Hello,

We run a home and care-home physiotherapy service and build our own therapy equipment. For gait training after a stroke we want a cable-driven exoskeleton for the right knee and ankle, about ten a year. The wearer walks indoors on dry floors with a therapist behind.

It must help in both directions at each joint: 20 Nm at the peak, and step after step 9 Nm at the knee and 12 Nm at the ankle. We need 300 degrees a second at the knee and 220 at the ankle. The knee must bend from straight to 105 degrees, the ankle 15 degrees up and 20 down. It should sense the leg's resistance and yield to it, and the leg must not lock when power is lost. The therapist needs a stop that latches and never restarts by itself.

The weak leg has to swing, so weight on it matters most. The whole device may weigh 6 kg without the shoe. Anything on the trunk must fit 370 high, 260 wide and 140 mm deep, straps and cables apart. It runs on our 22.2 V, 3 Ah packs (142 x 35 x 44 mm) for one hour at an average of 60 W.

Wearers measure 345 to 405 mm from knee axis to ankle axis, 450 to 490 mm round the thigh and 800 to 1050 mm round the waist. The ankle axis is 90 mm above the floor. They keep their own trainers, about size 42; our orthotist can alter the sole, but the foot must not be raised.

Wear parts should last 80 hours of walking and be changed in our workshop with hand tools. We aim at 9,000 euros each for parts and bought-in work.

We have welding, sewing, printers, lathes, mills and a press brake. Local firms cast, mould, laser-cut, heat-treat, anodise, print in powder and assemble circuit boards.

Regards,
Head of equipment

The designer's answer:

**What the weak leg asks for**

The load cases are 20 Nm either way at each joint, the same torques pushed back through cuffs and shoe, and a wearer who leans on an end stop. A thigh cuff 164 mm above the knee takes 20 / 0.164 = 122 N. On a straight leg that force bends the shank frame by 122 × 0.284 = 35 Nm at a calf cuff 120 mm below the knee.

**Where the motors ride**

A gearmotor that can do this weighs about 0.81 kg. Two on the thigh would shorten the sheaths and save friction, but 1.62 kg at mid-thigh, 215 mm from the hip, costs the wearer 3.4 Nm whenever the thigh is level. They go on the back.

Each actuator is 181 mm long from motor to encoder, so it lies across a 230 mm wide pack. The two sit one above the other, 86 mm apart, with the battery upright beside the motors and the electronics above.

One line per joint with a return spring would be simpler. But a spring giving 20 Nm one way makes the motor pull 40 Nm the other way, which doubles the load on gearhead and line. Each joint gets a pulling pair.

**Drums that suit each joint**

The pulleys have a pitch radius of 31 mm, which fits inside a 70 mm joint disc. At 20 Nm the line carries 20 / 0.031 = 645 N.

The motor gives 0.4 Nm, and the gearhead is 43:1 at 72 percent, so a drum gets 12.4 Nm. I assume a sheath friction of 0.05. The knee's 425 degrees of bends then pass 69 percent, the ankle's 475 degrees 66 percent.

- Knee drum, 23 mm: 12.4 × 31/23 × 0.69 = 11.5 Nm, which I rate at 10.5.
- Ankle drum, 18 mm: 12.4 × 31/18 × 0.66 = 14 Nm.

One size for both would be simpler. But a 23 mm drum leaves the ankle 11 Nm, below 12. The motor turns at 150 W / 0.4 Nm = 375 rad/s at 24 V, so an 18 mm drum leaves the knee 375 / 43 × 18/31 = 5.1 rad/s, or about 270 degrees a second at 22.2 V, below 300. At 21 mm both just pass, but the knee's lines run down past the ankle drum and would rub on the guard pins round its rim. At the peak the knee's gearhead gives 20 × 23/31 / 0.69 = 21.5 of its 22.5 Nm.

Steel rope would tire quickly on drums this small. The lines are 2 mm twelve-strand Dyneema in lined 5 mm sheath. The worst carries 645 / 0.66 = 980 N at the drum, a fifth of its 4800 N strength. Each end is a spliced eye round a 4 mm steel pin, so no clamp carries the pull.

**Feeling the leg**

Motor current would hide the leg's push behind gearhead friction. A flat two-armed spring of hardened 42CrMo4, 6 mm thick, sits between each gearhead and drum. A 14-bit encoder reads its twist: 380 Nm/rad × 2π / 16384 = 0.15 Nm per step. The gearhead's shaft carries a magnet out through the hollow drum and the drum carries a pole ring, so one fixed board reads both and no lead turns.

**Keeping the line pull out of the gearheads**

Each drum runs on its own pair of 15 × 28 × 7 bearings. Both pairs sit in one milled 7075 wall, whose two ribs run on to the sheath block, so the pull closes within that piece. Three posts tie it to the gearhead wall, one between the axes and one beyond each, against the gearheads' combined torque of 39 Nm.

**One driven side, two uprights**

A single outer upright would be lighter. But 122 N acting 84 mm inboard twists a 30 × 4 mm link by about 4 degrees over its 110 mm free length. A slim inner upright on plain hinges therefore shares the cuff loads.

The outer links are 4 mm 7075. At the calf screws, where the holes weaken it most, the shank link sees 35 Nm or about 85 MPa. Carbon plate would be lighter, but the shank's length is set by three M4 screws in a row of tapped holes 10 mm apart, and those need metal.

At each driven joint the pulley is screwed to the lower link and turns with a stainless shaft between two milled cheeks, in 10 × 19 × 5 bearings. I estimate 735 N on the worst bearing, against 840 N allowed. Aluminium blocks stop the knee at 0 and 110 degrees and the ankle at 20 up and 25 down. Brass rollers lead the lines onto the pulleys.

**Holding thigh, shank and shoe**

The thigh cuff spans both uprights as a hollow box 40 mm high, with 1.5 mm walls. Two shank cuffs, 120 and 230 mm below the knee, take the counter-forces.

A plate under the shoe would raise the foot. Instead a 6 mm bent 5052 stirrup is let 10 mm into the sole, with 3 mm rubber treads level with the shoe's own tread. An orthotist has to rout each wearer's shoe.

**Ten a year, with no moulds**

A mould for each cuff, cover and cradle would eat the cost aim at this volume, so these are printed in nylon powder. That allows closed cells, provided the powder can be blown out. Most flat metal is laser-cut, with fitted holes finished in jigs. Cheeks and bearing wall are milled, and round pieces turned. Motors, gearheads, servo drives, encoders, bearings and harness hardware are bought.

**Power, leads and the stop**

A 30 A fuse feeds the motor rail through a relay and MOSFETs in series. The large red button on the pack's rear face is a latching, normally closed contact that opens both. The logic stays alive and keeps the rail off until it is started again. The servo drives cool through the aluminium back plate, and two fans move air past the motors.

Sensor leads follow the sheaths to the leg. Leads to the cover let it lift by 150 mm.

**Building it and changing a line**

The drums go into the bearing wall first, then the frame closes on its posts and is screwed to the back plate. Joints are built from the inner cheek outward, and cuffs, stirrup and inner bars follow. To change a line, the technician takes off the pack cover and one outer cheek, splices both eyes, loads the line once, crimps the sleeve that locks its tail, and sets its preload at the barrel adjuster.

**Against the brief**

Two changes called for below are not in the model yet: it leaves the sheaths' loop standing out beside the hip, and lacks any larger gearmotors or drum bearings that the sheaths' friction may require.

- Peak of 20 Nm both ways: not shown yet. At the assumed friction the knee's gearhead has only 1 Nm in hand, so the friction of new sheaths must be measured before release; above 0.056 the knee needs a larger gearmotor.
- Repeated torque: 10.5 and 14 Nm against 9 and 12, met with fresh liners. Worn to a friction of 0.10 they leave about 8 and 9 Nm, and peaks of about 14 and 17 Nm, all misses, so liners are wear parts too. A sheath must be changed once its friction passes 0.056, where the knee's gearhead runs out; if that comes before 80 hours, gearmotors and drum bearings must be sized for the friction found at 80, with more weight on the back.
- Speed: met by calculation above about 20 V; on a nearly empty battery the knee falls short. It reaches about 340 degrees a second at 22.2 V and its rated 350 only on a fuller battery; the ankle is rated at 250. So the controller blinks the lamp on the pack's rear face to call for a fresh pack at the voltage where the loaded knee slows to 300, to be found by test near 20 V, and the running-time test ends there.
- Range: met, 0 to 110 and 20 up to 25 down. At 120 degrees the thigh and calf cuffs would clear by only about 1 mm, and under load they could touch and pinch skin between them; at 110 they are still well apart. The knee's flexion stop therefore stands there, 5 degrees beyond the 105 asked for. How hard a wearer can lean on the ankle's toes-up stop is to be tested.
- Sensing and yielding: the spring measures torque at the drum, so torque at the joint depends on sheath friction. To be tested.
- Not locking without power: there is no brake, but the leg must turn a 43:1 gearhead. To be tested.
- Stop: met by the circuit; to be proved on a dummy leg.
- Weight on the leg: no motor, gearhead or battery is on it. I estimate 1.5 kg of frame, to be weighed.
- Mass: the design figure is 4.5 kg. The aluminium links bring my estimate nearer 5.2 kg, still under 6. To be weighed.
- Trunk size: met. It is 332 mm high with the sheath noses, 230 wide, and 125 deep from pad to stop button. The sheaths' loop beside the hip comes on top of that, and can catch on a door frame. That could pull a wearer over, so before release the loop must be held in against the hip and its bends worked out again, as each one costs torque and the knee's gearhead has only 1 Nm in hand. Whether it keeps enough slack for striding and sitting down is to be tested.
- Running time: 22.2 × 3 / 60 = 1.1 hours from a full pack. An hour takes nine tenths of its charge, so this is to be tested.
- Fit: met, 335 to 415 mm shank, 440 to 500 mm thigh, 750 to 1100 mm waist. The thigh cuff comes in this one size, and the ankle height is fixed at 90 mm.
- Foot not raised: met, at the price of a routed shoe.
- Indoor use: missed while the sheaths' loop can catch on a door frame. Dry floors are met; bearing shields and encoder caps are the only seals.
- Wear parts: I expect 100 hours from a line. To be tested. Hand tools and a splicing needle do the change.
- Cost: not costed, so the 9,000 euros stay open until parts and bought-in work are priced, which must come before release. Powder printing, laser-cut links and bought drives serve it.

design.py (build123d, millimetres) builds the pieces and their assembly, and ends with product, the parts list, where each made piece names the folder of its shop programs. Its other words: bodies: what moves as one, the first standing still; joins: how the copies of a body hold; joints: a tree, each at 0 in the pose drawn; stops: copies that meet at the end of a range; couples: gears, screws, belts and cables; springs: their two ends; cables: drawn only; order: each copy with the way it comes from, and how far; show: about six seconds of the product at work; stands: false if it is held, hung or bolted down; mounted: what a wall, door or bench holds; yearly: how many are made in a year; spec: the ratings, loads, sizes and flows of such a product; drives: what moves each axis. Part 1 of 4:

FILE: design.py
"""Cable-driven knee-ankle exoskeleton for the right leg.

Two series elastic actuators in a backpack pull four Bowden lines, which turn a pulley at the knee and one at the ankle.
Links and joints: x forward, y up the link, z outward. Pack: x to the wearer's right, y up, z rearward.
"""

import math
from collections import namedtuple
from functools import cache

from build123d import *


HIP_HEIGHT = 863.5
THIGH_LENGTH = 430
SHANK_LENGTH = 375  # set between 335 and 415
SOLE_DROP = 90  # ankle axis to the shoe's tread
STAND_OFF = 70  # middle of the leg to the thigh link
TRUNK_MIDDLE = 85  # middle of the leg to the middle of the trunk
PACK_BEHIND, PACK_HEIGHT = 107, HIP_HEIGHT + 325
HIP_POSE, KNEE_POSE, ANKLE_POSE = 17, 47, 16
HIP_RANGE, KNEE_RANGE, ANKLE_RANGE = (-20, 90), (0, 110), (-25, 20)  # forward, flexed and toes up count as positive; beyond 110 the thigh and calf cuffs come close enough to pinch

# Screws
CLEAR = {3: 3.4, 4: 4.5, 5: 5.5}
PITCH = {3: 0.5, 4: 0.7, 5: 0.8, 6: 1}
SUNK_HEAD = {3: 6.72, 4: 8.96}  # ISO 10642
NUT = {3: (5.5, 2.4), 4: (7, 3.2), 5: (8, 4.7), 6: (10, 3)}  # ISO 4032; M6 is the thin ISO 4035
LOCK_NUT_H = {3: 4, 4: 5, 5: 6.2}  # ISO 10511
INSERT_LENGTH = {3: 5, 4: 6}
DOWEL, DOWEL_CLEAR, LEAD_IN = 4, 4.2, 0.3

# Driven joint, the same at knee and ankle; z = 0 on the inner cheek's inside face
DISC_R, CHEEK_T, CHEEK_GAP = 35, 4, 12
NECK_W, NECK_START, NECK_SHOULDER, NECK_TIP = 30, 36.5, 63, 83
NECK_BOLTS = [(-9.5, 42), (9.5, 42), (-9.5, 57), (9.5, 57), (0, 70)]
NECK_DOWELS = [(0, 42), (0, 59)]
EAR_X, EAR_Y, EAR_W, EAR_ROOT = 27, 39, 10, (10, 33)
EARS = [(EAR_X, EAR_Y), (-EAR_X, EAR_Y)]
CHEEK_POCKET, POCKET_R, POCKET_W = 2.5, 24, 14
SKIRT_R, SKIRT_H, SKIRT_END, WIRE_GATE = 33.8, 7, (29, 21), 10
INNER_POCKETS = [(27, 36), (123, 25), (208, 42), (290, 17)]  # start and sweep
INNER_POCKET_R, INNER_POCKET_W = 26, 11
CORNER = 3.5
BEARING_BORE, BEARING_OD, BEARING_W, FLANGE_D, FLANGE_T = 10, 19, 5, 21, 1  # F6800ZZ: 735 of its 840 N at the peak
RING_D, RING_BORE, RING_T, RING_EDGE, RING_SCREW_R, RING_SCREWS = 33, 17, 2.5, 0.4, 13.5, 6
FLANGE_SEAT = (FLANGE_D + 0.2, FLANGE_T + 0.05)
LINK_T, PLAY = 4, 0.5
HUB_R, HUB_SCREW_R, SHOULDER_R, SHOULDER_ANGLE = 21, 14.5, 33, 47
PULLEY_R, PULLEY_T, PULLEY_Z = 31, 7, PLAY + LINK_T  # pitch radius
CORD, SPLICE, RIM_OVER, PULLEY_GROOVE = 2, 2.8, 2, 4.2  # a line, and where its tail is buried in it; the pulley's groove takes two eyes side by side
EYE_ROOM, EYE_BLEND, EYE_CUTTER = 4.3, 8, 28  # from an anchor pin's axis to the floor of its pocket, and the floor's two run-outs
PULLEY_SINK, PULLEY_PIN_ANGLE, PULLEY_TURNS = 3, -30, (0, -90)  # the pin under the pitch circle; the pulley is dowelled a quarter turn round at the ankle
PULLEY_HOLE, PULLEY_HOLE_R, PULLEY_HOLES, PULLEY_HOLE_STEP = 10, 23, 9, 30
SHAFT_D, COLLAR_D, COLLAR_SEAT, COLLAR_T = 12, 14.5, 15, 1.5
MAGNET_D, MAGNET_T, MAGNET_SEAT = 6, 2.5, 6.05
STOP_R, STOP_W, STOP_SWEEP, STOP_SCREWS = 28, 12, 40, 20
ROLLER_D, ROLLER_ROOT, ROLLER_W, ROLLER_LIP, SLEEVE_D, SLEEVE_SHOULDER = 14, 9.4, 7, 1, 5, 7
WIRE_X, WIRE_Z = EAR_X - (ROLLER_ROOT + SPLICE) / 2, PULLEY_Z + PULLEY_T / 2
ENCODER_L, ENCODER_W, ENCODER_HOLES, ENCODER_SOCKETS, BOARD_T = 48, 16, 40, 18, 1.6
MOUNT_L, MOUNT_W, MOUNT_R, MOUNT_T, LID_H = 52, 26, 9, 4, 6.2

# Links; these are black anodised 7075
THIGH_TOP, THIGH_BLOCK, THIGH_SCREW_X, THIGH_SCREW_LEVELS = 221, 200, 8, (212, 189)
SHANK_W, UPPER_END, LOWER_TOP, SHANK_BLOCK = 32, 245, 240, 160
LAP_SCREWS, ADJUST, ADJUST_STEP = (150, 170, 190), 40, 10
FOOT_W, FOOT_END, FOOT_BOLT_X, FOOT_BOLT_Z = 54, 80, 20, 19
BLOCK_L, BLOCK_END, BRIDGE_T, BLOCK_SCREW_X = 10, 10.5, 6, 8
ADJUSTER_THREAD, ADJUSTER_HEAD, ADJUSTER_OUT = 26, 12, 8
SHEATH, FERRULE_D, FERRULE_L, SOCKET_D, SOCKET_DEEP, WIRE_HOLE = 5, 6, 22, 6.1, 10, 3.3  # the sheath's liner has a bore of 2.5
CRIMP_D, CRIMP_L = 7, 26  # the bright sleeve on each line
CRIMP_LEVELS = {"knee": (101, 132), "ankle": (110, 98)}  # front, rear, to clear roller and adjuster at full flexion
LEAD_CLIP = (3, 0.4, 6, 7.5)  # bore, band, width and reach of the clip under each rear roller's nut

# Inner upright, measured inward from the thigh link
BAR_T, BAR_GAP, BAR_W, BRIGHT_W, HINGE_D = 3, 136, 22, 16, 32
INNER_THIGH_TOP, INNER_LAP_SCREWS, INNER_LOWER_TOP = 146, (165, 185), 222
CRANK, CRANK_FROM, CRANK_ANGLE, CRANK_R = 24, 26, 18, 15  # the thigh bar steps inward to make room for the thigh
PIN_D, PIN_HEAD, PIN_HEAD_T, BUSH_OD, BUSH_FLANGE, BUSH_WALL = 6, 22, 2, 8, 12, 1

# Cuffs: half width and rear inside, front of the strap, its loose tail, level above the knee, drop toward the inner side,
# the strap's lap past the middle, the backing on the outside of each tip
Cuff = namedtuple("Cuff", "half rear front tail level drop lap backing", defaults=(0, 0))
SHANK_LAP, SHANK_BACKING = 30, 4
THIGH_CUFF = Cuff(74, 74, 69, 29, 164, 70)  # for a thigh of 440 to 500 round
CALF_CUFF = Cuff(56, 81, 38, 14, -120, 0, SHANK_LAP, SHANK_BACKING)
SHIN_CUFF = Cuff(46, 69, 36, 58, -230, 0, SHANK_LAP, SHANK_BACKING)
CUFF_H, CUFF_T, CUFF_TIP, CUFF_BAR, PAD_T = 46, 3, 30, 10, 4
TIP_FROM, TIP_T, TIP_H = 11, 6, 54  # the shell is thicker and higher round each strap's slot
BACKING_RAMPS = ((2, TIP_FROM), (-10, 2))  # where the backing rises from the shell, at the outer and the inner boss
BAND_H, BAND_WALL, BAND_REAR, BAND_CELLS = 40, 1.5, 8, 2  # the thigh cuff is a hollow band; this deep behind the thigh, it clears the calf cuff at full flexion
CELL_ENDS = (-22, -8)  # where it turns solid, at the outer and the inner upright
POWDER_HOLE, POWDER_R, POWDER_ANGLES = 5, 80, (125, 160, 200, 235)  # in its underside
CUFF_SCREW_X, INNER_SCREW_X, INNER_SCREW_Y = 9.5, -6, 11
OUTER_BOSS, INNER_BOSS = (0, (29, 26), (29, 12)), (-4.5, (15, 34), (13, 30))  # of a shank cuff: its place, and its size at the shell and at the upright
OUTER_GROOVE, INNER_GROOVE = (0, 5), (1, 6)  # across each boss: place and width; the inner one is open to the front
WEB_T, WEB_W, SLOT_W = 1.5, 38, 4
FOLD = 1.5 * WEB_T  # webbing's tightest bend, on its middle line
HOOK_T, HOOK_S, HOOK_AT = 1, 30, 22  # hook tape, which grips the loop face of the leg's straps
SHANK_HOOK_L, SHANK_HOOK_AT = 60, 7  # the calf and shin straps take both joints' reactions
FLAP_END = 130  # of the hanging strap, above its screws
HANGER_WIRE, HANGER_PITCH = 3, 15  # the ring that it is drawn through

# Foot piece
STIRRUP_T, STIRRUP_R, STIRRUP_HALF, STIRRUP_NARROW = 6, 9, 74, 20
OUTER_FLANGE, INNER_FLANGE, INNER_BOLTS = 27, 39, (19, 31)
SOLE_HEEL, SOLE_TOE, SOLE_W, SOLE_NARROW = -48, 138, 50, 26  # the stirrup's tongues, which lie in the shoe's sole
BED_T, TREAD_T, HEEL_TREAD_TO, TOE_TREAD_FROM = 1, 3, 15, 107  # rubber above and below them
STIRRUP_DROP, SOLE_RECESS, RECESS_PLAY = SOLE_DROP - TREAD_T, TREAD_T + STIRRUP_T + BED_T, 0.5  # the two treads lie level with the shoe's own
PRESSURE_PADS, PRESSURE_D, PRESSURE_T, CHANNEL_X, CHANNEL_W = (-33, 123), 18, 1.5, 4, 3
SHOE_STRAP_X, SHOE_STRAP_W = 92, 25
IMU_SIZE, IMU_DROP = (26, 16, 7), 47
SHOE = [(-72, 10, 0, 30, 60), (-68, 22, 0, 31, 84), (-58, 33, 0, 32, 98), (-40, 40, 0, 32, 104), (-15, 42, 0, 31, 108), (15, 42, 0, 29, 113), (45, 43, 0, 27, 113), (75, 45, 0, 25, 98),
        (105, 48, 0, 23, 80), (135, 51, 0, 22, 65), (162, 49, 1, 22, 57), (186, 42, 5, 24, 53), (204, 31, 10, 27, 50), (214, 19, 14, 29, 45), (218, 8, 17, 30, 39)]  # x, half width, tread, welt, top

# Pack; z = 0 on the back plate's inside face
PACK_W, PACK_H, PACK_D, CUT_X, CUT_Y, PACK_CORNER = 230, 320, 86, 70, 35, 8
PLATE_T, COVER_T, COVER_EDGE = 2, 1.3, 4
PLATE_EDGE = 0.3  # the chamfer on both sides of the plate's rim, windows and strap slots
COVER_SCREWS = [(-60, -154), (30, -154), (109, -57), (109, 60), (30, 154), (-30, 154), (-109, 106)]
BOSS_D, BOSS_H, COVER_CLEAR = 8, 8, 3.8
PLATE_WINDOWS = [(-19, -104, 102, 78), (-21, -15, 102, 86), (62, -85, 26, 46), (62, -22, 26, 56), (58, -131, 32, 28), (97, -18, 20, 56), (-98, 48, 18, 64), (-91, -45, 28, 64),
                 (79, 54, 42, 44)]  # x, y, width, height; none lies under a board
FAN_X, FAN_S, FAN_T, FAN_P, FAN_BORE, FAN_HUB, GUARD_WIRE, FAN_LEAD = -35, 50, 10, 40, 47.2, 25, 1.4, 29
STOP_BUTTON_AT, POWER_BUTTON_AT, LAMP_AT = (-80, 52), (-78, 116), (5, -126)
STOP_PANEL, STOP_PAD, STOP_PROPS, PROP_D, PROP_GAP = 4, (28, 50), [(3, -20), (-3, 20)], (9, 6), 0.3
BATTERY_SIZE, BATTERY_AT = (35, 142, 44), (-92, -55, 38)
CRADLE_T, CRADLE_LEG_Y, CRADLE_SCREW_X, FINGER_W, BARB, THUMB_TAB, FENCE = 2.5, (-30, 50), 11, 26, 2, 9, (1.5, 16)
FOAM_SIZE, FOAM_Y, FOAM_GAP = (30, 20, 6), (-52, 56), 4  # pads that hold a battery of 43 to 45 against the barbs
PLUG_SIZE, PLUG_AT, PLUG_PITCH, PLUG_FINGER, PLUG_BARB = (16, 24, 8), (-6, 132, 8), 7.2, 1.6, 0.8  # XT60, on the cradle
CLAMP_AT, LEAD_CLAMP = (94, -68), (6.2, 1.2, 8, 9)
SIDE_WINDOW, REAR_NOTCH = (-138, 114, 20, 74), (-132, 26, -68)  # y from, y to, z from, z to; y from, y to, x to
LINE_NOTCH = (64, 100, 76)  # x from, x to, depth
DRIVE_SIZE, DRIVE_HOLES, DRIVES_AT = (56, 38, 14), 48, [(-38, 54), (26, 54)]
POWER_SIZE, POWER_AT, CONTROL_SIZE, CONTROL_AT, BOARD_EDGE, BOARD_Z = (96, 62), (-22, 110), (64, 50), (62, 106), 4, 8
TRAY_T, TRAY_Z, TRAY_PLAY, TRAY_COLLAR = 1, 3, 0.4, 7  # it lies between the power board's pins and the shoulder strap's slots
POWER_PLUGS = {"battery": (-42, -2), "knee drive": (22, -26), "ankle drive": (34, -26), "power button": (-34, 26), "stop button": (-24, 26), "lamp": (-14, 26), "upper fan": (-4, 26), "lower fan": (6, 26), "controller": (30, 26)}
CONTROL_PLUGS = {"power": (-27, 6), "can": (-27, -7), "knee drum": (-15, -20), "ankle drum": (-2, -20), "knee": (27, 6), "ankle": (27, -7)}

# Harness
BELT_W, BELT_Y, BELT_BAR_X, WAIST_DEPTH, WAIST_CORNER, BELT_PAD_H = 50, -125, 91, 240, 46, 68
BRACE_X, BRACE_BAR_Y, BAR_SPAN, STITCH_WINDOW = 74, 100, 5, 14
BUCKLE_L, BUCKLE_W, BUCKLE_H, BUCKLE_BAR, LOCK_X, LOCK_BAR, LOCK_SLOT = 96, 57, 10, 6, 29, 4, 9  # a ladder lock at each end
BELT_TAIL, SLIDER_Y, BRACE_TAIL, SLIDER_L, SLIDER_H = 60, -60, 70, 26, 7  # the belt fits waists of 750 to 1100
BACK_PAD_T = 10

ACTUATOR_X, ACTUATOR_Y, AXIS_Z, AXIS_PITCH = 38.5, -100, 38, 86
MOTOR_D, MOTOR_L, MOTOR_FLANGE, GEAR_D, GEAR_L, GEAR_RATIO = 60, 38, 8, 42, 70, 43
PILOT_D, GEAR_SCREW_R, OUTPUT_D, OUTPUT_L, KEY_W, KEY_L, KEY_SEAT = 28, 17.5, 12, 22, 4, 16, 3.5
WALL_T, WALL_BOSS_R, POST_BOSS_R, STRUT_W, FOOT_PAD = 5, 24.5, 7, 8, 11
RIB_POST, KNEE_POST, ANKLE_POST = (43, 15), (124, -20), (-21, 38)  # one between the axes and one beyond each, so that the torques do not turn one wall against the other
ANKLE_EAR_W, FOOT_KNOT = 12, (43, -15)  # the ear that carries the ankle's post; where the struts of the gear wall's middle foot meet
POST_D, SPIGOT_D, POST_SEAT, WALL_FEET = 10, 7.5, 1.5, (12, 43, 124)
INPUT_D, INPUT_L, INPUT_ARM_T, INPUT_ARM_W, KEYWAY_TO = 22, 14, 5, 10, 7.8
CLAMP_LUG, SLIT_W, HUB_SCREW_AT = 14.5, 2, (-9.5, -9.5)
# Radii of a spring arm's inner and outer edge, a quarter turn each from the eye: 380 N m a radian; 350 MPa at the rated 12.4 N m, 610 at the peak, the root included
ARM_EDGES, ARM_TIP, ARM_ROOT = ((25.5, 22.5, 14), (28.3, 28.7, 16)), 2.6, 2.6
SPRING_T, SPRING_HUB_R, SPRING_BORE, SPRING_SCREW_R, EYE_R, EYE_PIN, EYE_D = 6, 11.5, 9.4, 8.5, 32, 5, 8.6
SPRING_Z = OUTPUT_L + PLAY
DRUM_FACE = SPRING_Z + SPRING_T
RIM_Z, RIM_T, DRUM_GROOVE, GROOVES = DRUM_FACE + 3, 10, 3, (7.2, 2.8)  # the two lines that pull in stance take the groove next to the wall
KNEE_DRUM_R, ANKLE_DRUM_R, DRUM_WINDOW, DRUM_WINDOW_R, DRUM_WINDOW_STEP = 23, 18, 7, 16, 32
DRUM_SINK, DRUM_SPREAD = 4.2, 120  # each line keeps a quarter turn on its drum at the end of the range, its stretch included
GUARD_PIN, GUARD_GAP, GUARD_ANGLES, GUARD_EAR = 3, 0.6, (-72, -24, 24, 72), 7  # pins round each rim, nearer than a line is thick
DRUM_BORE, DRUM_OD, DRUM_W, DRUM_FLANGE, DRUM_FLANGE_T = 15, 28, 7, 30.3, 1.5  # bearing F6902ZZ: 1590 of its 2250 N at the peak in stance, 1980 the other way
WALL_Z, WALL_DEEP = RIM_Z + RIM_T + PLAY + DRUM_FLANGE_T, 15
WALL_TOP = WALL_Z + WALL_DEEP
BARREL_D, RIB_T, END_RIB_T, WALL_CORNER, TAIL_W, MID_WINDOW_FROM = 34, 3.5, 2, 3.5, 56, 25
DRUM_BEARINGS = (WALL_Z - DRUM_FLANGE_T, WALL_TOP + DRUM_FLANGE_T - DRUM_W)
CLIP_Z = DRUM_BEARINGS[1] + DRUM_W
EXTENSION_L, EXTENSION_THREAD, STUD_HEAD, STUD_THREAD = 40, 8, 4, 6  # they carry a magnet from the gearhead's shaft out through the hollow drum
POLE_RING_D, POLE_RING_BORE, POLE_RING_T = 22, 13, 2.5  # on the drum's end, level with that magnet
READER_W, READER_POST, READER_THREAD, READER_BOSS = 26, 10, 6, 7  # the encoder that reads both, and the stand-offs on which it sits
ANCHOR_X, ANCHOR_L, ANCHOR_W, ANCHOR_LIP, ANCHOR_WAIST = -48, 25, 62, 5, (26, 6)
NOSE_L, NOSE_W, ANCHOR_DEEP, SOCKET_PITCH, SOCKET_MOUTH = 24, 9, 30, 8, 0.7
SLACK_D, SLACK_BORE, SLACK_WIRE, SLACK_COILS, SLACK_FREE, SLACK_L = 4.5, 4.7, 0.5, 25, 42.5, 16.5  # 10 N, and 26 of travel; the ankle's line gives 20 at the peak
ANCHOR_SOCKETS = [(side * y, RIM_Z + groove) for y in (ANKLE_DRUM_R + SOCKET_PITCH, ANKLE_DRUM_R) for side, groove in zip((1, -1), GROOVES)]

BOTTOM = (Align.CENTER, Align.CENTER, Align.MIN)
TOP = (Align.CENTER, Align.CENTER, Align.MAX)


def polar(r, angle):
    return Vector(r * math.cos(math.radians(angle)), r * math.sin(math.radians(angle)))


def both(x, y=0):
    return [(x, y), (-x, y)]


def corners_of(size, inset=0):
    return [(sx * (size[0] / 2 - inset), sy * (size[1] / 2 - inset)) for sx in (-1, 1) for sy in (-1, 1)]


class Run(namedtuple("Run", "start heading length turn")):
    """A straight or an arc of a path; turn is in degrees, to the left."""

    def at(self, share, left=0):
        if not self.turn:
            return self.start + polar(share * self.length, self.heading) + polar(left, self.heading + 90)
        radius = self.length / math.radians(self.turn)
        return self.start + polar(radius, self.heading + 90) + polar(radius - left, self.heading - 90 + share * self.turn)


def course(corners):
    """The straights and arcs of a path through corners (x, y, radius)."""
    points, runs = [Vector(*c[:2]) for c in corners], []
    headings = [math.degrees(math.atan2(b.Y - a.Y, b.X - a.X)) for a, b in zip(points, points[1:])]
    here = points[0]
    for point, corner, before, after in zip(points[1:], corners[1:], headings, headings[1:] + headings[-1:]):
        turn, radius = (after - before + 180) % 360 - 180, corner[2] if len(corner) > 2 else 0
        straight = (point - here).length - radius * math.tan(math.radians(abs(turn) / 2))
        if straight > 1e-6:
            runs.append(Run(here, before, straight, 0))
            here = runs[-1].at(1)
        if radius and abs(turn) > 1e-6:
            arc = Run(here, before, radius * math.radians(abs(turn)), turn)
            if straight <= 1e-6 and runs and runs[-1].turn * turn > 0:
                last = runs.pop()
                arc = Run(last.start, last.heading, last.length + arc.length, last.turn + turn)
            runs.append(arc)
            here = arc.at(1)
    return runs


def path(runs, left=0):
    with BuildLine(mode=Mode.PRIVATE) as line:
        for run in runs:
            if run.turn:
                ThreePointArc(run.at(0, left), run.at(0.5, left), run.at(1, left))
            else:
                Line(run.at(0, left), run.at(1, left))
    return line.edges()


def rounded(corners):
    """A closed outline through corners (x, y, radius)."""
    start = (Vector(*corners[0][:2]) + Vector(*corners[-1][:2])) / 2
    with BuildSketch(mode=Mode.PRIVATE) as shape:
        make_face(path(course([(start.X, start.Y), *corners, (start.X, start.Y)])))
    return shape.sketch


def ribbon(corners, thickness):
    """The edge view of a strip whose middle line runs through corners."""
    runs, half = course(corners), thickness / 2
    ends = [Edge.make_line(run.at(share, half), run.at(share, -half)) for run, share in ((runs[0], 0), (runs[-1], 1))]
    with BuildSketch(mode=Mode.PRIVATE) as shape:
        make_face([*path(runs, half), *path(runs, -half), *ends])
    return shape.sketch


def kinks(sketch):
    """The corners of a sketch at which its edges are not tangent."""
    def way(edge, vertex):
        return edge % (0 if (edge @ 0 - Vector(vertex)).length < 1e-4 else 1)

    meeting = [(v, [way(e, v) for e in sketch.edges() if any((Vector(v) - e @ t).length < 1e-4 for t in (0, 1))]) for v in sketch.vertices()]
    return [v for v, ways in meeting if len(ways) == 2 and abs(ways[0].dot(ways[1])) < 0.999]


def turned(*profile):
    """The half section of a round piece, from points (diameter, z)."""
    with BuildSketch(Plane.XZ, mode=Mode.PRIVATE) as half:
        with BuildLine():
            Polyline([(d / 2, z) for d, z in profile], close=True)
        make_face()
    return half.sketch


def sunk(d):
    """Clearance hole, countersink and angle for an ISO 10642 screw."""
    return dict(radius=CLEAR[d] / 2, counter_sink_radius=SUNK_HEAD[d] / 2, counter_sink_angle=90)


def seat(d):
    """A reamed or bored hole with its lead-in."""
    return dict(radius=d / 2, counter_sink_radius=d / 2 + LEAD_IN, counter_sink_angle=90)


def level(z, down=False):
    """A frame on the z axis, which looks up or down."""
    return Pos(0, 0, z) * Rot(0, 180 * down, 0)


def at(points, z, down=False):
    return [Pos(*tuple(p)[:2]) * level(z, down) for p in points]


def facing(origin, way):
    return Plane(origin, z_dir=way).location


# ---------------------------------------------------------------- driven joint

RING_HOLES = [polar(RING_SCREW_R, 360 / RING_SCREWS * k) for k in range(RING_SCREWS)]
HUB_SCREWS = [polar(HUB_SCREW_R, 45 + 90 * k) for k in range(4)]
HUB_DOWEL, FOOT_DOWEL = (polar(HUB_SCREW_R, 90 + turn) for turn in PULLEY_TURNS)
STOP_REACH = SHOULDER_ANGLE + STOP_SWEEP / 2
KNEE_STOPS = (-90 - KNEE_RANGE[0] + STOP_REACH, -90 - KNEE_RANGE[1] - STOP_REACH)
ANKLE_STOPS = (-90 + ANKLE_RANGE[1] + STOP_REACH, -90 + ANKLE_RANGE[0] - STOP_REACH)
STOP_HOLES = [polar(STOP_R, a) for a in sorted({(stop + side * STOP_SCREWS / 2) % 360 for stop in KNEE_STOPS + ANKLE_STOPS for side in (-1, 1)})]
ENCODER_SCREWS = [(0, ENCODER_HOLES / 2), (0, -ENCODER_HOLES / 2)]
DOWEL_DEEP = 9


def neck_outline(start, radius):
    half = NECK_W / 2
    return rounded([(-half, start, radius), (half, start, radius), (half, NECK_SHOULDER, 8), (0, NECK_TIP, 7.5), (-half, NECK_SHOULDER, 8)])


@cache
def cheek_outline():
    with BuildSketch(mode=Mode.PRIVATE) as outline:
        Circle(DISC_R)
        add(neck_outline(0, 0))
        for side in (-1, 1):
            root, tip = Vector(side * EAR_ROOT[0], EAR_ROOT[1]), Vector(side * EAR_X, EAR_Y)
            SlotCenterPoint((root + tip) / 2, tip, EAR_W)
        fillet(kinks(outline), CORNER)
    return outline.sketch


@cache
def make_outer_cheek():
    """The visible disc; its neck stands on the upper link, and its skirt covers the pulley's rim except where the lines enter. z = 0 on the face toward the pulley."""
    neck = CHEEK_GAP - LINK_T
    with BuildPart() as cheek:
        extrude(cheek_outline(), amount=CHEEK_T, dir=(0, 0, 1))
        extrude(neck_outline(NECK_START, CORNER), amount=neck, dir=(0, 0, -1))
        with BuildSketch():
            Circle(DISC_R)
            Circle(SKIRT_R, mode=Mode.SUBTRACT)
            with Locations((0, SKIRT_END[1] - WIRE_GATE / 2)):
                RectangleRounded(2 * SKIRT_END[0] + WIRE_GATE, DISC_R, WIRE_GATE / 2, align=(Align.CENTER, Align.MIN), mode=Mode.SUBTRACT)
        extrude(amount=-SKIRT_H)
        with BuildSketch():
            Circle(POCKET_R + POCKET_W / 2)
            Circle(POCKET_R - POCKET_W / 2, mode=Mode.SUBTRACT)
        extrude(amount=CHEEK_POCKET, mode=Mode.SUBTRACT)
        with Locations(level(CHEEK_T)):
            CounterSinkHole(**seat(BEARING_OD))
        with Locations(at(RING_HOLES, CHEEK_T)):
            Hole(3 / 2)
        with Locations(at(NECK_BOLTS, CHEEK_T)):
            Hole(CLEAR[4] / 2)
        with Locations(at(EARS, CHEEK_T)):
            Hole(CLEAR[3] / 2)
        with Locations(at(NECK_DOWELS, -neck, down=True)):
            CounterSinkHole(**seat(DOWEL), depth=DOWEL_DEEP)
    return cheek.part


@cache
def make_inner_cheek():
    """Drilled for the stops of both joints."""
    with BuildPart() as cheek:
        extrude(cheek_outline(), amount=CHEEK_T, dir=(0, 0, -1))
        with BuildSketch():
            for start, sweep in INNER_POCKETS:
                SlotArc(CenterArc((0, 0), INNER_POCKET_R, start, sweep, mode=Mode.PRIVATE), INNER_POCKET_W)
        extrude(amount=-CHEEK_POCKET, mode=Mode.SUBTRACT)
        with Locations(level(-CHEEK_T, down=True)):
            CounterSinkHole(**seat(BEARING_OD))
        with Locations(STOP_HOLES + ENCODER_SCREWS):
            Hole(3 / 2)
        with Locations(NECK_BOLTS):
            Hole(CLEAR[4] / 2)
        with Locations(EARS):
            Hole(CLEAR[3] / 2)
        with Locations(NECK_DOWELS):
            CounterSinkHole(**seat(DOWEL))
    return cheek.part


Anchor = namedtuple("Anchor", "pitch_r pin_r angle side")  # a line's eye lies round a pin across the groove; side 1: the line leaves it anticlockwise


def rim_radius(pitch_r):
    return pitch_r + RIM_OVER


def root_radius(pitch_r):
    return pitch_r - SPLICE / 2


def beside_pin(anchor, out, along):
    """A place or heading, given outward through the pin and along the line's way from it."""
    return polar(out, anchor.angle) + polar(along, anchor.angle + 90 * anchor.side)


def eye_floor(anchor):
    """How far out the pocket's floor lies, how far it runs straight, and the angle through which it then blends into the groove."""
    floor, reach = anchor.pin_r - EYE_ROOM, root_radius(anchor.pitch_r) - EYE_BLEND
    sweep = math.acos((floor - EYE_BLEND) / reach)
    return floor, reach * math.sin(sweep), math.degrees(sweep)


def eye_pocket(anchor):
    """The groove's floor dips under the pin, and rises again with no edge for the line to bend over."""
    floor, straight, sweep = eye_floor(anchor)
    with BuildSketch(mode=Mode.PRIVATE) as pocket:
        with Locations(beside_pin(anchor, floor + EYE_CUTTER / 2, 0)):
            Circle(EYE_CUTTER / 2)
        with BuildLine():
            blend = [Vector(floor - EYE_BLEND, straight) + polar(EYE_BLEND, share * sweep) for share in (0, 0.5, 1)]
            ThreePointArc([beside_pin(anchor, p.X, p.Y) for p in blend])
            Polyline([beside_pin(anchor, p.X, p.Y) for p in (blend[0], Vector(floor, 0), Vector(floor + EYE_CUTTER, 0), polar(floor + EYE_CUTTER, sweep), blend[-1])])
        make_face()
    return pocket.sketch


def groove_cut(anchors, z, width):
    """What is cut from the rim of a pulley or drum for one groove, whose middle lies at z."""
    with BuildPart(mode=Mode.PRIVATE) as cut:
        with BuildSketch(Plane.XY.offset(z)):
            Circle(rim_radius(anchors[0].pitch_r) + 1)
            Circle(root_radius(anchors[0].pitch_r), mode=Mode.SUBTRACT)
            for anchor in anchors:
                add(eye_pocket(anchor))
        extrude(amount=width / 2, both=True)
    return cut.part


PULLEY_ANCHORS = [Anchor(PULLEY_R, PULLEY_R - PULLEY_SINK, PULLEY_PIN_ANGLE, side) for side in (1, -1)]
PULLEY_PIN = polar(PULLEY_R - PULLEY_SINK, PULLEY_PIN_ANGLE)
PULLEY_WINDOWS = [polar(PULLEY_HOLE_R, PULLEY_PIN_ANGLE + 180 + PULLEY_HOLE_STEP * (k - PULLEY_HOLES // 2)) for k in range(PULLEY_HOLES)]
ANCHOR_SEAT = DOWEL - 0.02


@cache
def make_joint_pulley():
    """Both lines lie in its one groove, and their eyes on one pin, which both flanges hold."""
    with BuildPart() as pulley:
        Cylinder(rim_radius(PULLEY_R), PULLEY_T, align=BOTTOM)
        add(groove_cut(PULLEY_ANCHORS, PULLEY_T / 2, PULLEY_GROOVE), mode=Mode.SUBTRACT)
        with Locations(level(PULLEY_T)):
            CounterBoreHole(SHAFT_D / 2, COLLAR_SEAT / 2, COLLAR_T)
        with Locations(level(PULLEY_T - COLLAR_T)):
            CounterSinkHole(**seat(SHAFT_D))
        with Locations(at(HUB_SCREWS, PULLEY_T)):
            Hole(4 / 2)
        with Locations(at([HUB_DOWEL], PULLEY_T)):
            CounterSinkHole(**seat(DOWEL))
        with Locations(at([PULLEY_PIN], PULLEY_T)):
            Hole(ANCHOR_SEAT / 2)
        with Locations(at(PULLEY_WINDOWS, PULLEY_T)):
            Hole(PULLEY_HOLE / 2)
    return pulley.part


BEARING_IN = BEARING_W - FLANGE_T - CHEEK_T  # how far a bearing stands in from its cheek
SHAFT_ENDS = (-CHEEK_T - FLANGE_T, CHEEK_GAP + CHEEK_T + FLANGE_T - 0.2)
SHAFT_THREAD = 9


COLLAR_TOP, SHAFT_SHOULDER = PULLEY_Z + PULLEY_T, CHEEK_GAP - BEARING_IN
SHAFT_LOW = [(BEARING_BORE - 0.6, SHAFT_ENDS[0]), (BEARING_BORE, SHAFT_ENDS[0] + 0.3), (BEARING_BORE, 0.2), (SHAFT_D - 0.63, 0.2), (SHAFT_D - 0.03, 0.5), (SHAFT_D - 0.03, PULLEY_Z), (SHAFT_D + 0.03, PULLEY_Z + 0.5),
             (SHAFT_D + 0.03, COLLAR_TOP - COLLAR_T), (COLLAR_D, COLLAR_TOP - COLLAR_T), (COLLAR_D, COLLAR_TOP)]
SHAFT_HIGH = [(BEARING_BORE - 0.6, SHAFT_ENDS[1]), (BEARING_BORE, SHAFT_ENDS[1] - 0.3), (BEARING_BORE, SHAFT_SHOULDER), (SHAFT_D, SHAFT_SHOULDER), (SHAFT_D, COLLAR_TOP)]


@cache
def make_joint_shaft():
    """Pressed into the pulley up to its collar; it also centres the link. The outer bearing locates it, and it can slide in the inner one."""
    low, high = SHAFT_ENDS
    with BuildPart() as shaft:
        revolve(turned((0, low), *SHAFT_LOW, *SHAFT_HIGH[::-1], (0, high)), axis=Axis.Z)
        with Locations(level(high)):
            Cylinder(4 / 2, SHAFT_THREAD, align=TOP, mode=Mode.SUBTRACT)
        with Locations(level(low)):
            Cylinder(MAGNET_SEAT / 2, MAGNET_T, align=BOTTOM, mode=Mode.SUBTRACT)
    return shaft.part


@cache
def make_bearing_ring():
    with BuildPart() as ring:
        Cylinder(RING_D / 2, RING_T, align=BOTTOM)
        chamfer(ring.edges().sort_by(Axis.Z)[-1], RING_EDGE)
        with Locations(level(0, down=True)):
            CounterBoreHole(RING_BORE / 2, FLANGE_SEAT[0] / 2, FLANGE_SEAT[1])
        with Locations(at(RING_HOLES, RING_T)):
            Hole(CLEAR[3] / 2)
    return ring.part


STOP_SCREW_HOLES = [polar(STOP_R, side * STOP_SCREWS / 2) for side in (-1, 1)]


@cache
def make_stop_block():
    with BuildPart() as block:
        with BuildSketch(Plane.XZ.rotated((0, 0, -STOP_SWEEP / 2))):
            with Locations((STOP_R, LINK_T / 2)):
                Rectangle(STOP_W, LINK_T)
        revolve(axis=Axis.Z, revolution_arc=STOP_SWEEP)
        with Locations(at(STOP_SCREW_HOLES, LINK_T)):
            CounterSinkHole(**sunk(3))
    return block.part


@cache
def make_wire_roller():
    with BuildPart() as roller:
        Cylinder(ROLLER_D / 2, ROLLER_W, align=BOTTOM)
        revolve(turned((ROLLER_ROOT, ROLLER_LIP), (ROLLER_D, ROLLER_LIP), (ROLLER_D, ROLLER_W - ROLLER_LIP), (ROLLER_ROOT, ROLLER_W - ROLLER_LIP)), axis=Axis.Z, mode=Mode.SUBTRACT)
        Hole(SLEEVE_D / 2)
    return roller.part


SLEEVE_BORE = 3.2
SLEEVE = [(SLEEVE_D - 0.45, CHEEK_GAP), (SLEEVE_D - 0.05, CHEEK_GAP - 0.2), (SLEEVE_D - 0.05, PULLEY_Z), (SLEEVE_SHOULDER, PULLEY_Z), (SLEEVE_SHOULDER, 0)]


@cache
def make_roller_sleeve():
    with BuildPart() as sleeve:
        revolve(turned((SLEEVE_BORE, CHEEK_GAP), *SLEEVE, (SLEEVE_BORE, 0)), axis=Axis.Z)
    return sleeve.part


@cache
def make_encoder_mount():
    """It backs the inner bearing's flange and sets the gap to the magnet; z = 0 under the encoder."""
    with BuildPart() as mount:
        with BuildSketch():
            RectangleRounded(MOUNT_L, MOUNT_W, MOUNT_R)
        extrude(amount=-MOUNT_T)
        with Locations(level(-MOUNT_T, down=True)):
            CounterBoreHole(RING_BORE / 2, FLANGE_D / 2 + 0.4, FLANGE_T + 0.3)
        with Locations(both(ENCODER_HOLES / 2)):
            Hole(CLEAR[3] / 2)
    return mount.part


LID_SEAT = BOARD_T + 3


@cache
def make_encoder_cover():
    with BuildPart() as cover:
        with BuildSketch(Plane.XY.offset(0.4)):
            RectangleRounded(MOUNT_L, MOUNT_W, MOUNT_R)
        extrude(amount=LID_H - 0.4)
        fillet(cover.edges().group_by(Axis.Z)[-1], 1.5)
        with BuildSketch():
            RectangleRounded(ENCODER_L + 1, ENCODER_W + 1, 2.5)
            with Locations(both(ENCODER_SOCKETS / 2, MOUNT_W / 2)):
                Rectangle(6, MOUNT_W / 2)
        extrude(amount=LID_H - 1.2, mode=Mode.SUBTRACT)
        with Locations(at(both(ENCODER_HOLES / 2), BOARD_T)):
            Cylinder(4.6, LID_H - BOARD_T - 1, align=BOTTOM)
        with Locations(at(both(ENCODER_HOLES / 2), LID_H)):
            CounterBoreHole(CLEAR[3] / 2, 3.2, LID_H - LID_SEAT)
    return cover.part


# ---------------------------------------------------------------- links

BLOCK_SCREWS = both(BLOCK_SCREW_X)


def adjusting_holes(screws):
    return [(0, -y) for y in range(screws[0] - ADJUST, screws[-1] + ADJUST + 1, ADJUST_STEP)]


THIGH_CUFF_SCREWS = [p for y in THIGH_SCREW_LEVELS for p in both(THIGH_SCREW_X, y)]
SHANK_CUFF_SCREWS = [p for cuff in (CALF_CUFF, SHIN_CUFF) for p in both(CUFF_SCREW_X, cuff.level)]
INNER_CUFF_SCREWS = [(INNER_SCREW_X, cuff.level + side * INNER_SCREW_Y) for cuff in (CALF_CUFF, SHIN_CUFF) for side in (-1, 1)]


def upper_link(width, top, block):
    """A link that ends between the cheeks of a joint and carries that joint's sheath block."""
    with BuildPart(mode=Mode.PRIVATE) as link:
        extrude(rounded([(-width / 2, NECK_START, 2), (width / 2, NECK_START, 2), (width / 2, top, 4), (-width / 2, top, 4)]), amount=LINK_T, dir=(0, 0, 1))
        with Locations(NECK_BOLTS):
            Hole(CLEAR[4] / 2)
        with Locations(at(NECK_DOWELS[:1], 0, down=True)):
            CounterSinkHole(**seat(DOWEL))
        with Locations(NECK_DOWELS[1:]):
            Hole(DOWEL_CLEAR / 2)
        with Locations(at(both(BLOCK_SCREW_X, block), 0, down=True)):
            CounterSinkHole(**sunk(4))
    return link.part


def lower_link(width, end, dowel):
    """A link that turns with a pulley; its two shoulders meet the stop blocks."""
    with BuildPart(mode=Mode.PRIVATE) as link:
        with BuildSketch() as outline:
            Polygon((0, 0), polar(2 * end, -90 - SHOULDER_ANGLE), polar(2 * end, -90 + SHOULDER_ANGLE), align=None)
            with BuildSketch(mode=Mode.PRIVATE) as blade:
                Circle(SHOULDER_R)
                Rectangle(width, 2 * end)
            add(blade.sketch, mode=Mode.INTERSECT)
            Circle(HUB_R)
            fillet(kinks(outline), 1)
        extrude(amount=LINK_T)
        with Locations(level(LINK_T)):
            CounterSinkHole(**seat(SHAFT_D))
        with Locations(at([dowel], LINK_T)):
            CounterSinkHole(**seat(DOWEL))
        with Locations(at(HUB_SCREWS, 0, down=True)):
            CounterSinkHole(**sunk(4))
    return link.part


@cache
def make_thigh_link():
    with BuildPart() as link:
        add(upper_link(NECK_W, THIGH_TOP, THIGH_BLOCK))
        with Locations(at(THIGH_CUFF_SCREWS, LINK_T)):
            CounterSinkHole(**sunk(4))
    return link.part


@cache
def make_upper_shank_link():
    with BuildPart() as link:
        add(lower_link(SHANK_W, UPPER_END, HUB_DOWEL))
        with Locations(adjusting_holes(LAP_SCREWS)):
            Hole(4 / 2)
        with Locations(at(SHANK_CUFF_SCREWS, LINK_T)):
            CounterSinkHole(**sunk(4))
    return link.part


@cache
def make_lower_shank_link():
    with BuildPart() as link:
        add(upper_link(SHANK_W, LOWER_TOP, SHANK_BLOCK))
        with Locations([(0, SHANK_LENGTH - y) for y in LAP_SCREWS]):
            Hole(CLEAR[4] / 2)
    return link.part


FOOT_BOLTS = both(FOOT_BOLT_X, FOOT_BOLT_Z - STIRRUP_DROP)


@cache
def make_foot_link():
    with BuildPart() as link:
        add(lower_link(FOOT_W, FOOT_END, FOOT_DOWEL))
        with Locations(FOOT_BOLTS):
            Hole(CLEAR[5] / 2)
    return link.part


def sheath_block_outline():
    """Seen along the lines: a bridge over the link, with a lug at each side. y = 0 on the link."""
    inner, outer = WIRE_X - BLOCK_END / 2, WIRE_X + BLOCK_END / 2
    low, high = WIRE_Z - LINK_T - BLOCK_END / 2, WIRE_Z - LINK_T + BLOCK_END / 2
    half = [(SHANK_W / 2 + 1, 0, 2.2), (WIRE_X - 2.5, low, 1.5), (outer, low, 1.5), (outer, high, 1.5), (inner, high, 1), (inner, BRIDGE_T, 2.2)]
    return rounded(half + [(-x, y, r) for x, y, r in reversed(half)])


@cache
def make_leg_sheath_block():
    with BuildPart() as block:
        extrude(sheath_block_outline(), amount=BLOCK_L / 2, both=True)
        with Locations(both(WIRE_X, WIRE_Z - LINK_T)):
            Hole(6 / 2)
        with Locations([facing((x, BRIDGE_T, 0), (0, 1, 0)) for x, _ in BLOCK_SCREWS]):
            Hole(4 / 2)
    return block.part


# ---------------------------------------------------------------- inner upright


def bar_outline(width, end, head):
    """From a hinge at the origin to y = end."""
    with BuildSketch(mode=Mode.PRIVATE) as outline:
        Circle(head / 2)
        with Locations((0, end / 2)):
            Rectangle(width, abs(end))
        fillet(kinks(outline), 4)
    return outline.sketch


def bar(width, end, head, bore):
    with BuildPart(mode=Mode.PRIVATE) as flat:
        extrude(bar_outline(width, end, head), amount=BAR_T)
        with Locations(level(0, down=True)):
            CounterSinkHole(**seat(bore))
    return flat.part


INNER_THIGH_SCREWS = [(0, THIGH_CUFF.level - THIGH_CUFF.drop / 2 + side * INNER_SCREW_Y) for side in (-1, 1)]
INNER_FOOT_BOLTS = [(0, z - STIRRUP_DROP) for z in INNER_BOLTS]


CRANK_TO = CRANK_FROM + CRANK / math.tan(math.radians(CRANK_ANGLE))
CRANKED = [(-HINGE_D, BAR_T / 2), (CRANK_FROM, BAR_T / 2, CRANK_R + BAR_T / 2), (CRANK_TO, BAR_T / 2 - CRANK, CRANK_R + BAR_T / 2), (INNER_THIGH_TOP, BAR_T / 2 - CRANK)]


@cache
def make_inner_thigh_bar():
    with BuildPart() as cranked:
        extrude(Plane.YZ * ribbon(CRANKED, BAR_T), amount=HINGE_D, both=True)
        extrude(bar_outline(BRIGHT_W, INNER_THIGH_TOP, HINGE_D), amount=CRANK + BAR_T, both=True, mode=Mode.INTERSECT)
        with Locations(level(0, down=True)):
            CounterSinkHole(**seat(PIN_D))
        with Locations(INNER_THIGH_SCREWS):
            Hole(CLEAR[3] / 2)
    return cranked.part


@cache
def make_inner_upper_bar():
    with BuildPart() as flat:
        add(bar(BAR_W, -UPPER_END, HINGE_D - 2, BUSH_OD))
        with Locations(adjusting_holes(INNER_LAP_SCREWS)):
            Hole(3 / 2)
        with Locations(at(INNER_CUFF_SCREWS, 0, down=True)):
            CounterSinkHole(**sunk(3))
    return flat.part


@cache
def make_inner_lower_bar():
    with BuildPart() as flat:
        add(bar(BAR_W, INNER_LOWER_TOP, HINGE_D - 2, BUSH_OD))
        with Locations([(0, SHANK_LENGTH - y) for y in INNER_LAP_SCREWS]):
            Hole(CLEAR[3] / 2)
    return flat.part


@cache
def make_inner_foot_bar():
    with BuildPart() as flat:
        add(bar(BAR_W, INNER_BOLTS[0] - 8 - STIRRUP_DROP, HINGE_D, PIN_D))
        with Locations(INNER_FOOT_BOLTS):
            Hole(CLEAR[4] / 2)
    return flat.part


PIN_L = 2 * BAR_T + BUSH_WALL + PLAY  # the outer joint sets the width; this one floats
PIN_SHANK = [(PIN_D - 0.44, PIN_L), (PIN_D - 0.04, PIN_L - 0.2), (PIN_D - 0.04, BAR_T), (PIN_D + 0.03, BAR_T - 0.4), (PIN_D + 0.03, 0), (PIN_HEAD, 0)]
PIN_CROWN = [(PIN_HEAD - 1.6, -PIN_HEAD_T), (PIN_HEAD, 0.8 - PIN_HEAD_T)]


@cache
def make_hinge_pin():
    """Pressed into the bright bar, running in the bush; z = 0 under its head."""
    with BuildPart() as pin:
        revolve(turned((4, PIN_L), *PIN_SHANK, *PIN_CROWN[::-1], (4, -PIN_HEAD_T)), axis=Axis.Z)
    return pin.part


# ---------------------------------------------------------------- cuffs and straps: x forward, y inward, z up the limb

Strip = namedtuple("Strip", "corners width thickness slant", defaults=(WEB_T, 0))
THIGH_SPAN = BAR_GAP + BAR_T + BUSH_WALL + CRANK
SHANK_SPAN = BAR_GAP + PLAY


def slant_of(cuff):
    return -cuff.drop / (2 * cuff.half + CUFF_T)


def slab(strip):
    """The room between the two edges of a strip that climbs by its slant along y."""
    with BuildPart(mode=Mode.PRIVATE) as room:
        with BuildSketch(Plane.YZ):
            Polygon([(y, strip.slant * y + side * strip.width / 2) for y, side in ((-200, -1), (200, -1), (200, 1), (-200, 1))], align=None)
        extrude(amount=200, both=True)
    return room.part


def webbing(strip):
    with BuildPart(mode=Mode.PRIVATE) as band:
        if strip.slant:
            upright = [Face.extrude(edge.moved(Pos(0, 0, -100)), (0, 0, 200)) for edge in path(course(strip.corners), -strip.thickness / 2)]
            skin = Shell([face for wall in upright for face in (wall & slab(strip)).faces()])
            first = course(strip.corners)[0]
            inward = skin.faces().sort_by_distance(first.at(0.5, -strip.thickness / 2))[0].normal_at().dot(polar(1, first.heading + 90))
            add(Solid.thicken(skin, math.copysign(strip.thickness, inward)))
        else:
            extrude(ribbon(strip.corners, strip.thickness), amount=strip.width / 2, both=True)
    return band.part


def horseshoe(cuff, out, tip):
    """The path round the back of the limb, so far outside the shell's inside face."""
    half, rear = cuff.half + out, -cuff.rear - out
    return [(tip, -half), (rear, -half, half), (rear, half, half), (tip, half)]


def cuff_pad(cuff):
    return Strip(horseshoe(cuff, -PAD_T / 2, TIP_FROM - 1), CUFF_H, PAD_T, slant_of(cuff))


def cuff_strap(cuff):
    """Loop-faced webbing, sewn round the outer bar, drawn back round the inner one and closed on itself by its hook tape."""
    middle, fold = cuff.half + CUFF_T / 2, CUFF_TIP - CUFF_BAR - FOLD
    inside, outside = middle - (TIP_T + WEB_T) / 2, middle + (TIP_T + WEB_T) / 2 + cuff.backing
    bow, sewn, hooked = cuff.front - CUFF_TIP, WEB_T + 0.1, WEB_T + HOOK_T
    corners = [(cuff.front + sewn, bow + 8 - inside), (cuff.front + sewn, -outside, bow + sewn), (fold, -outside, FOLD), (fold, -inside, FOLD), (cuff.front, -inside, bow), (cuff.front, inside, bow),
               (fold, inside, FOLD), (fold, outside, FOLD), (cuff.front + hooked, outside, bow + hooked), (cuff.front + hooked, -cuff.lap, 10), (cuff.front + cuff.tail, -cuff.lap - 0.4 * cuff.tail)]
    return Strip(corners, WEB_W, WEB_T, slant_of(cuff))


def strap_tips(cuff):
    """The two ends of a shell, each with a slot for the strap."""
    with BuildPart(mode=Mode.PRIVATE) as tips:
        for side in (-1, 1):
            middle, z = Plane.XZ.offset(-side * (cuff.half + (CUFF_T + cuff.backing) / 2)), -side * cuff.drop / 2
            with BuildSketch(middle):
                with Locations(((TIP_FROM + CUFF_TIP) / 2, z)):
                    RectangleRounded(CUFF_TIP - TIP_FROM, TIP_H, 3)
                with Locations((CUFF_TIP - CUFF_BAR - SLOT_W / 2, z)):
                    RectangleRounded(SLOT_W, WEB_W + 2 + TIP_T * abs(slant_of(cuff)), 1, mode=Mode.SUBTRACT)
            extrude(amount=(TIP_T + cuff.backing) / 2, both=True)
    return tips.part


def tip_buttresses(cuff):
    """A shank strap runs nearly straight across, and so pulls the two tips toward each other; these lead that pull into the bosses."""
    face = (CUFF_T + TIP_T) / 2 + cuff.backing
    with BuildPart(mode=Mode.PRIVATE) as buttresses:
        with BuildSketch():
            for side, (foot, top) in zip((-1, 1), BACKING_RAMPS):
                section = [(foot, 0), (TIP_FROM + 3, 0), (TIP_FROM + 3, face), (top, face), (foot, CUFF_T)]
                Polygon([(x, side * (cuff.half + out)) for x, out in section[::side]], align=None)
        extrude(amount=CUFF_H / 2, both=True)
    return buttresses.part


def shank_cuff(cuff):
    """The rear shell, with a boss out to each upright."""
    with BuildPart(mode=Mode.PRIVATE) as shell:
        extrude(ribbon(horseshoe(cuff, CUFF_T / 2, TIP_FROM + 3), CUFF_T), amount=CUFF_H / 2, both=True)
        add(strap_tips(cuff))
        add(tip_buttresses(cuff))
        for side, (x, foot, face), (groove_x, groove_w), screws, d in ((-1, OUTER_BOSS, OUTER_GROOVE, SHANK_CUFF_SCREWS, 4), (1, INNER_BOSS, INNER_GROOVE, INNER_CUFF_SCREWS, 3)):
            for y, size in ((cuff.half + CUFF_T / 2, foot), (SHANK_SPAN / 2, face)):
                with BuildSketch(Plane.XZ.offset(-side * y)):
                    with Locations((x, 0)):
                        RectangleRounded(*size, 3)
            loft()
            with Locations([facing((u, side * SHANK_SPAN / 2, z - CALF_CUFF.level), (0, side, 0)) for u, z in screws[:2]]):
                Cylinder((d + 1) / 2, INSERT_LENGTH[d] + 2.5, align=TOP, mode=Mode.SUBTRACT)
            with Locations((groove_x, side * SHANK_SPAN / 2)):
                Box(groove_w, 2, CUFF_H, mode=Mode.SUBTRACT)  # clears a lap screw's tip at any length of the shank
    return shell.part


@cache
def make_calf_cuff():
    return shank_cuff(CALF_CUFF)

@cache
def make_shin_cuff():
    return shank_cuff(SHIN_CUFF)


def thigh_band(inset, ends):
    """The thigh cuff from above, so far inside its faces: round toward the thigh, and flat where it lies on the uprights."""
    rear, hollow = THIGH_CUFF.rear + BAND_REAR - inset, THIGH_CUFF.half + inset
    with BuildSketch(mode=Mode.PRIVATE) as band:
        RectangleRounded(2 * rear, THIGH_SPAN - 2 * inset, rear - NECK_W / 2)
        Circle(hollow, mode=Mode.SUBTRACT)
        Rectangle(rear, 2 * hollow, align=(Align.MIN, Align.CENTER), mode=Mode.SUBTRACT)
        with Locations([(end, side * THIGH_SPAN / 2) for end, side in zip(ends, (-1, 1))]):
            Rectangle(2 * rear, THIGH_SPAN, align=(Align.MIN, Align.CENTER), mode=Mode.SUBTRACT)
    return band.sketch


@cache
def make_thigh_cuff():
    slant, cell = slant_of(THIGH_CUFF), (BAND_H - BAND_WALL) / BAND_CELLS
    levels = [cell * (k - (BAND_CELLS - 1) / 2) for k in range(BAND_CELLS)]
    with BuildPart() as band:
        extrude(thigh_band(0, (NECK_W / 2, NECK_W / 2)), amount=BAND_H + THIGH_CUFF.drop, both=True)
        add(slab(Strip([], BAND_H, slant=slant)), mode=Mode.INTERSECT)
        for z in levels:
            with BuildPart(mode=Mode.SUBTRACT):
                extrude(thigh_band(BAND_WALL, CELL_ENDS), amount=BAND_H + THIGH_CUFF.drop, both=True)
                add(Pos(0, 0, z) * slab(Strip([], cell - BAND_WALL, slant=slant)), mode=Mode.INTERSECT)
        with Locations([(p.X, p.Y, levels[-1] + slant * p.Y) for p in (polar(POWDER_R, angle) for angle in POWDER_ANGLES)]):
            Cylinder(POWDER_HOLE / 2, BAND_H, align=TOP, mode=Mode.SUBTRACT)
        add(strap_tips(THIGH_CUFF))
        with BuildSketch(Plane.XZ.offset(THIGH_SPAN / 2)):  # the hanging strap's end lies here
            hung = Vector(0, THIGH_SCREW_LEVELS[0] - THIGH_CUFF.level)
            SlotCenterPoint(hung + polar(WEB_W, 90 - HIP_POSE), hung, WEB_W + 1)
        extrude(amount=-WEB_T, mode=Mode.SUBTRACT)
        for side, screws, d in ((-1, THIGH_CUFF_SCREWS, 4), (1, INNER_THIGH_SCREWS, 3)):
            with Locations([facing((x, side * THIGH_SPAN / 2, y - THIGH_CUFF.level), (0, side, 0)) for x, y in screws]):
                Cylinder((d + 1) / 2, THIGH_SPAN / 2, align=TOP, mode=Mode.SUBTRACT)
    return band.part


def sewn_end():
    """A strap's end, folded round a bar of the back plate and stitched to itself in the window beyond: (along, behind the plate's front face)."""
    back = 2 * FOLD - WEB_T / 2
    return [(BAR_SPAN + STITCH_WINDOW - 1, WEB_T / 2 + 0.1), (BAR_SPAN + 6, WEB_T / 2 + 0.1, FOLD), (BAR_SPAN + 2, back, FOLD), (-FOLD, back, FOLD), (-FOLD, -WEB_T / 2, FOLD)]


WAIST_HALF = TRUNK_MIDDLE + STAND_OFF + WEB_T / 2
BELT_FRONT = -PLATE_T - WAIST_DEPTH
BUCKLE_FOLD = (BUCKLE_BAR + WEB_T) / 2
BRACE = [(-PLATE_T - WEB_T / 2, BRACE_BAR_Y + 36, 40), (-38, 214, 60), (-165, 228, 80), (BELT_FRONT + WEB_T, 95, 220), (BELT_FRONT + WEB_T, BELT_Y - BELT_W / 2 - FOLD, FOLD)]
HANG_SCREW = polar(THIGH_LENGTH - THIGH_SCREW_LEVELS[0], HIP_POSE - 90) + Vector(0, HIP_HEIGHT)
HANG_HOLES = [polar(side * THIGH_SCREW_X, 90 - HIP_POSE) for side in (-1, 1)]  # askew, so that the strap is plumb in the middle of a stride
HANG_RING, HANG_TOP = (round(z - HANG_SCREW.Y, 1) for z in (HIP_HEIGHT, PACK_HEIGHT + BELT_Y + BELT_W / 2))


def belt_half():
    """Round the middle bar of the buckle's ladder lock and out under its end bar, which pinches the tail. Seen from below the pack: x outward, y rearward."""
    back, over = BELT_FRONT - 2 * BUCKLE_FOLD, BELT_FRONT - WEB_T - 0.1
    corners = [(BELT_BAR_X + c[0], c[1] - PLATE_T, *c[2:]) for c in sewn_end()]
    corners += [(WAIST_HALF, -PLATE_T - WEB_T / 2, WAIST_CORNER), (WAIST_HALF, BELT_FRONT, WAIST_CORNER), (LOCK_X - BUCKLE_FOLD, BELT_FRONT, BUCKLE_FOLD), (LOCK_X - BUCKLE_FOLD, back, BUCKLE_FOLD),
                (LOCK_X + LOCK_BAR + 1.5, back, 3), (LOCK_X + LOCK_BAR + LOCK_SLOT - 1, over, 3), (BUCKLE_L / 2 + BELT_TAIL, over)]
    return Strip(corners, BELT_W)


def belt_pad():
    inset = (WEB_T + PAD_T) / 2
    return Strip([(BELT_BAR_X + 2, -PLATE_T - WEB_T / 2 - inset), (WAIST_HALF - inset, -PLATE_T - WEB_T / 2 - inset, WAIST_CORNER - inset), (WAIST_HALF - inset, -140)], BELT_PAD_H, PAD_T)


def shoulder_strap():
    """Down behind the belt, along which it slides, and back up through its slider. Seen from the side: x rearward, y up."""
    (down, low, _), top = BRACE[-1], BELT_Y + BELT_W / 2
    out, up = down - 2 * FOLD - 0.1, down - WEB_T - 0.1
    back = [(out, low, FOLD), (out, top + 4, 8), (up, top + 16, 8), (up, SLIDER_Y + BRACE_TAIL)]
    return Strip([(c[1] - PLATE_T, BRACE_BAR_Y + c[0], *c[2:]) for c in sewn_end()] + BRACE + back, BELT_W)


def shoulder_pad():
    runs, inset = course([(-PLATE_T - WEB_T / 2, BRACE_BAR_Y)] + BRACE), (WEB_T + PAD_T) / 2
    corners = [(run.at(0, inset) + polar((run.length / math.radians(run.turn) - inset) * math.tan(math.radians(run.turn / 2)), run.heading), run.length / math.radians(run.turn) - inset) for run in runs[3:] if run.turn]
    first, last = runs[2].at(0.1, inset), runs[-1].at(0.15, inset)
    return Strip([(first.X, first.Y), *((p.X, p.Y, r) for p, r in corners), (last.X, last.Y)], BELT_W + 8, PAD_T)


def hanging_strap():
    """From the two screws at the top of the thigh link, through the ring beside the hip, and closed on itself by its hook tape: x up, y outward."""
    top = HANG_RING + FOLD
    return Strip([(-WEB_W / 2, 0), (top, 0, FOLD), (top, 2 * FOLD, FOLD), (HANG_RING - 8, 2 * FOLD, 10), (HANG_RING - 24, WEB_T + HOOK_T, 10), (FLAP_END, WEB_T + HOOK_T)], WEB_W)


def hanger_loop():
    """Round the ring and the belt, its two ends stitched together"""
    low, top, over = HANG_RING + HANGER_PITCH - FOLD, HANG_TOP + FOLD, 2 * FOLD + WEB_T + 0.1
    return Strip([(low + 45, 2 * FOLD), (low, 2 * FOLD, FOLD), (low, 0, FOLD), (top, 0, FOLD), (top, over, FOLD), (low + 15, over)], WEB_W)


SHOE_SIDE, INSTEP = (49, 49), (30, 93)


def over_instep(out, share):
    """The corner of the shoe strap's lap, so far outside its first layer, and a point some way down the shoe's side."""
    down = Vector(-SHOE_SIDE[0], SHOE_SIDE[1]) - Vector(-INSTEP[0], INSTEP[1])
    corner = Vector(-INSTEP[0] - out * math.tan(math.atan2(-down.Y, -down.X) / 2), INSTEP[1] + out)
    return [(corner.X, corner.Y, 30 + out), tuple(corner + down * share)[:2]]


def shoe_strap():
    """Under the stirrup's tongue, in a channel across the sole, and closed over the instep by its hook tape: x across, y up from the stirrup's underside."""
    (side, high), low, over = SHOE_SIDE, -WEB_T / 2, WEB_T + HOOK_T
    under = [(-side, high, 60), (-side, low, 4)]
    return Strip([(12, INSTEP[1]), over_instep(0, 1)[0], *under, *[(-x, y, r) for x, y, r in reversed(under)], (INSTEP[0], INSTEP[1] + over, 30), *over_instep(over, 0.75)], SHOE_STRAP_W)


@cache
def make_thigh_pad():
    return webbing(cuff_pad(THIGH_CUFF))


@cache
def make_calf_pad():
    return webbing(cuff_pad(CALF_CUFF))


@cache
def make_shin_pad():
    return webbing(cuff_pad(SHIN_CUFF))


@cache
def make_thigh_strap():
    return webbing(cuff_strap(THIGH_CUFF))


@cache
def make_calf_strap():
    return webbing(cuff_strap(CALF_CUFF))


@cache
def make_shin_strap():
    return webbing(cuff_strap(SHIN_CUFF))


@cache
def make_belt_half():
    return webbing(belt_half())


@cache
def make_belt_pad():
    return webbing(belt_pad())


@cache
def make_shoulder_strap():
    return webbing(shoulder_strap())


@cache
def make_shoulder_pad():
    return webbing(shoulder_pad())


@cache
def make_shoe_strap():
    return webbing(shoe_strap())


@cache
def make_hanger_loop():
    return webbing(hanger_loop())


@cache
def make_hanging_strap():
    with BuildPart() as strap:
        add(webbing(hanging_strap()))
        with BuildSketch(Plane.XZ):
            Rectangle(WEB_W, 2 * WEB_W, align=(Align.MAX, Align.CENTER))
            Circle(WEB_W / 2, mode=Mode.SUBTRACT)
            with Locations(HANG_HOLES):
                Circle(CLEAR[4] / 2)
        extrude(amount=WEB_T, both=True, mode=Mode.SUBTRACT)
    return strap.part
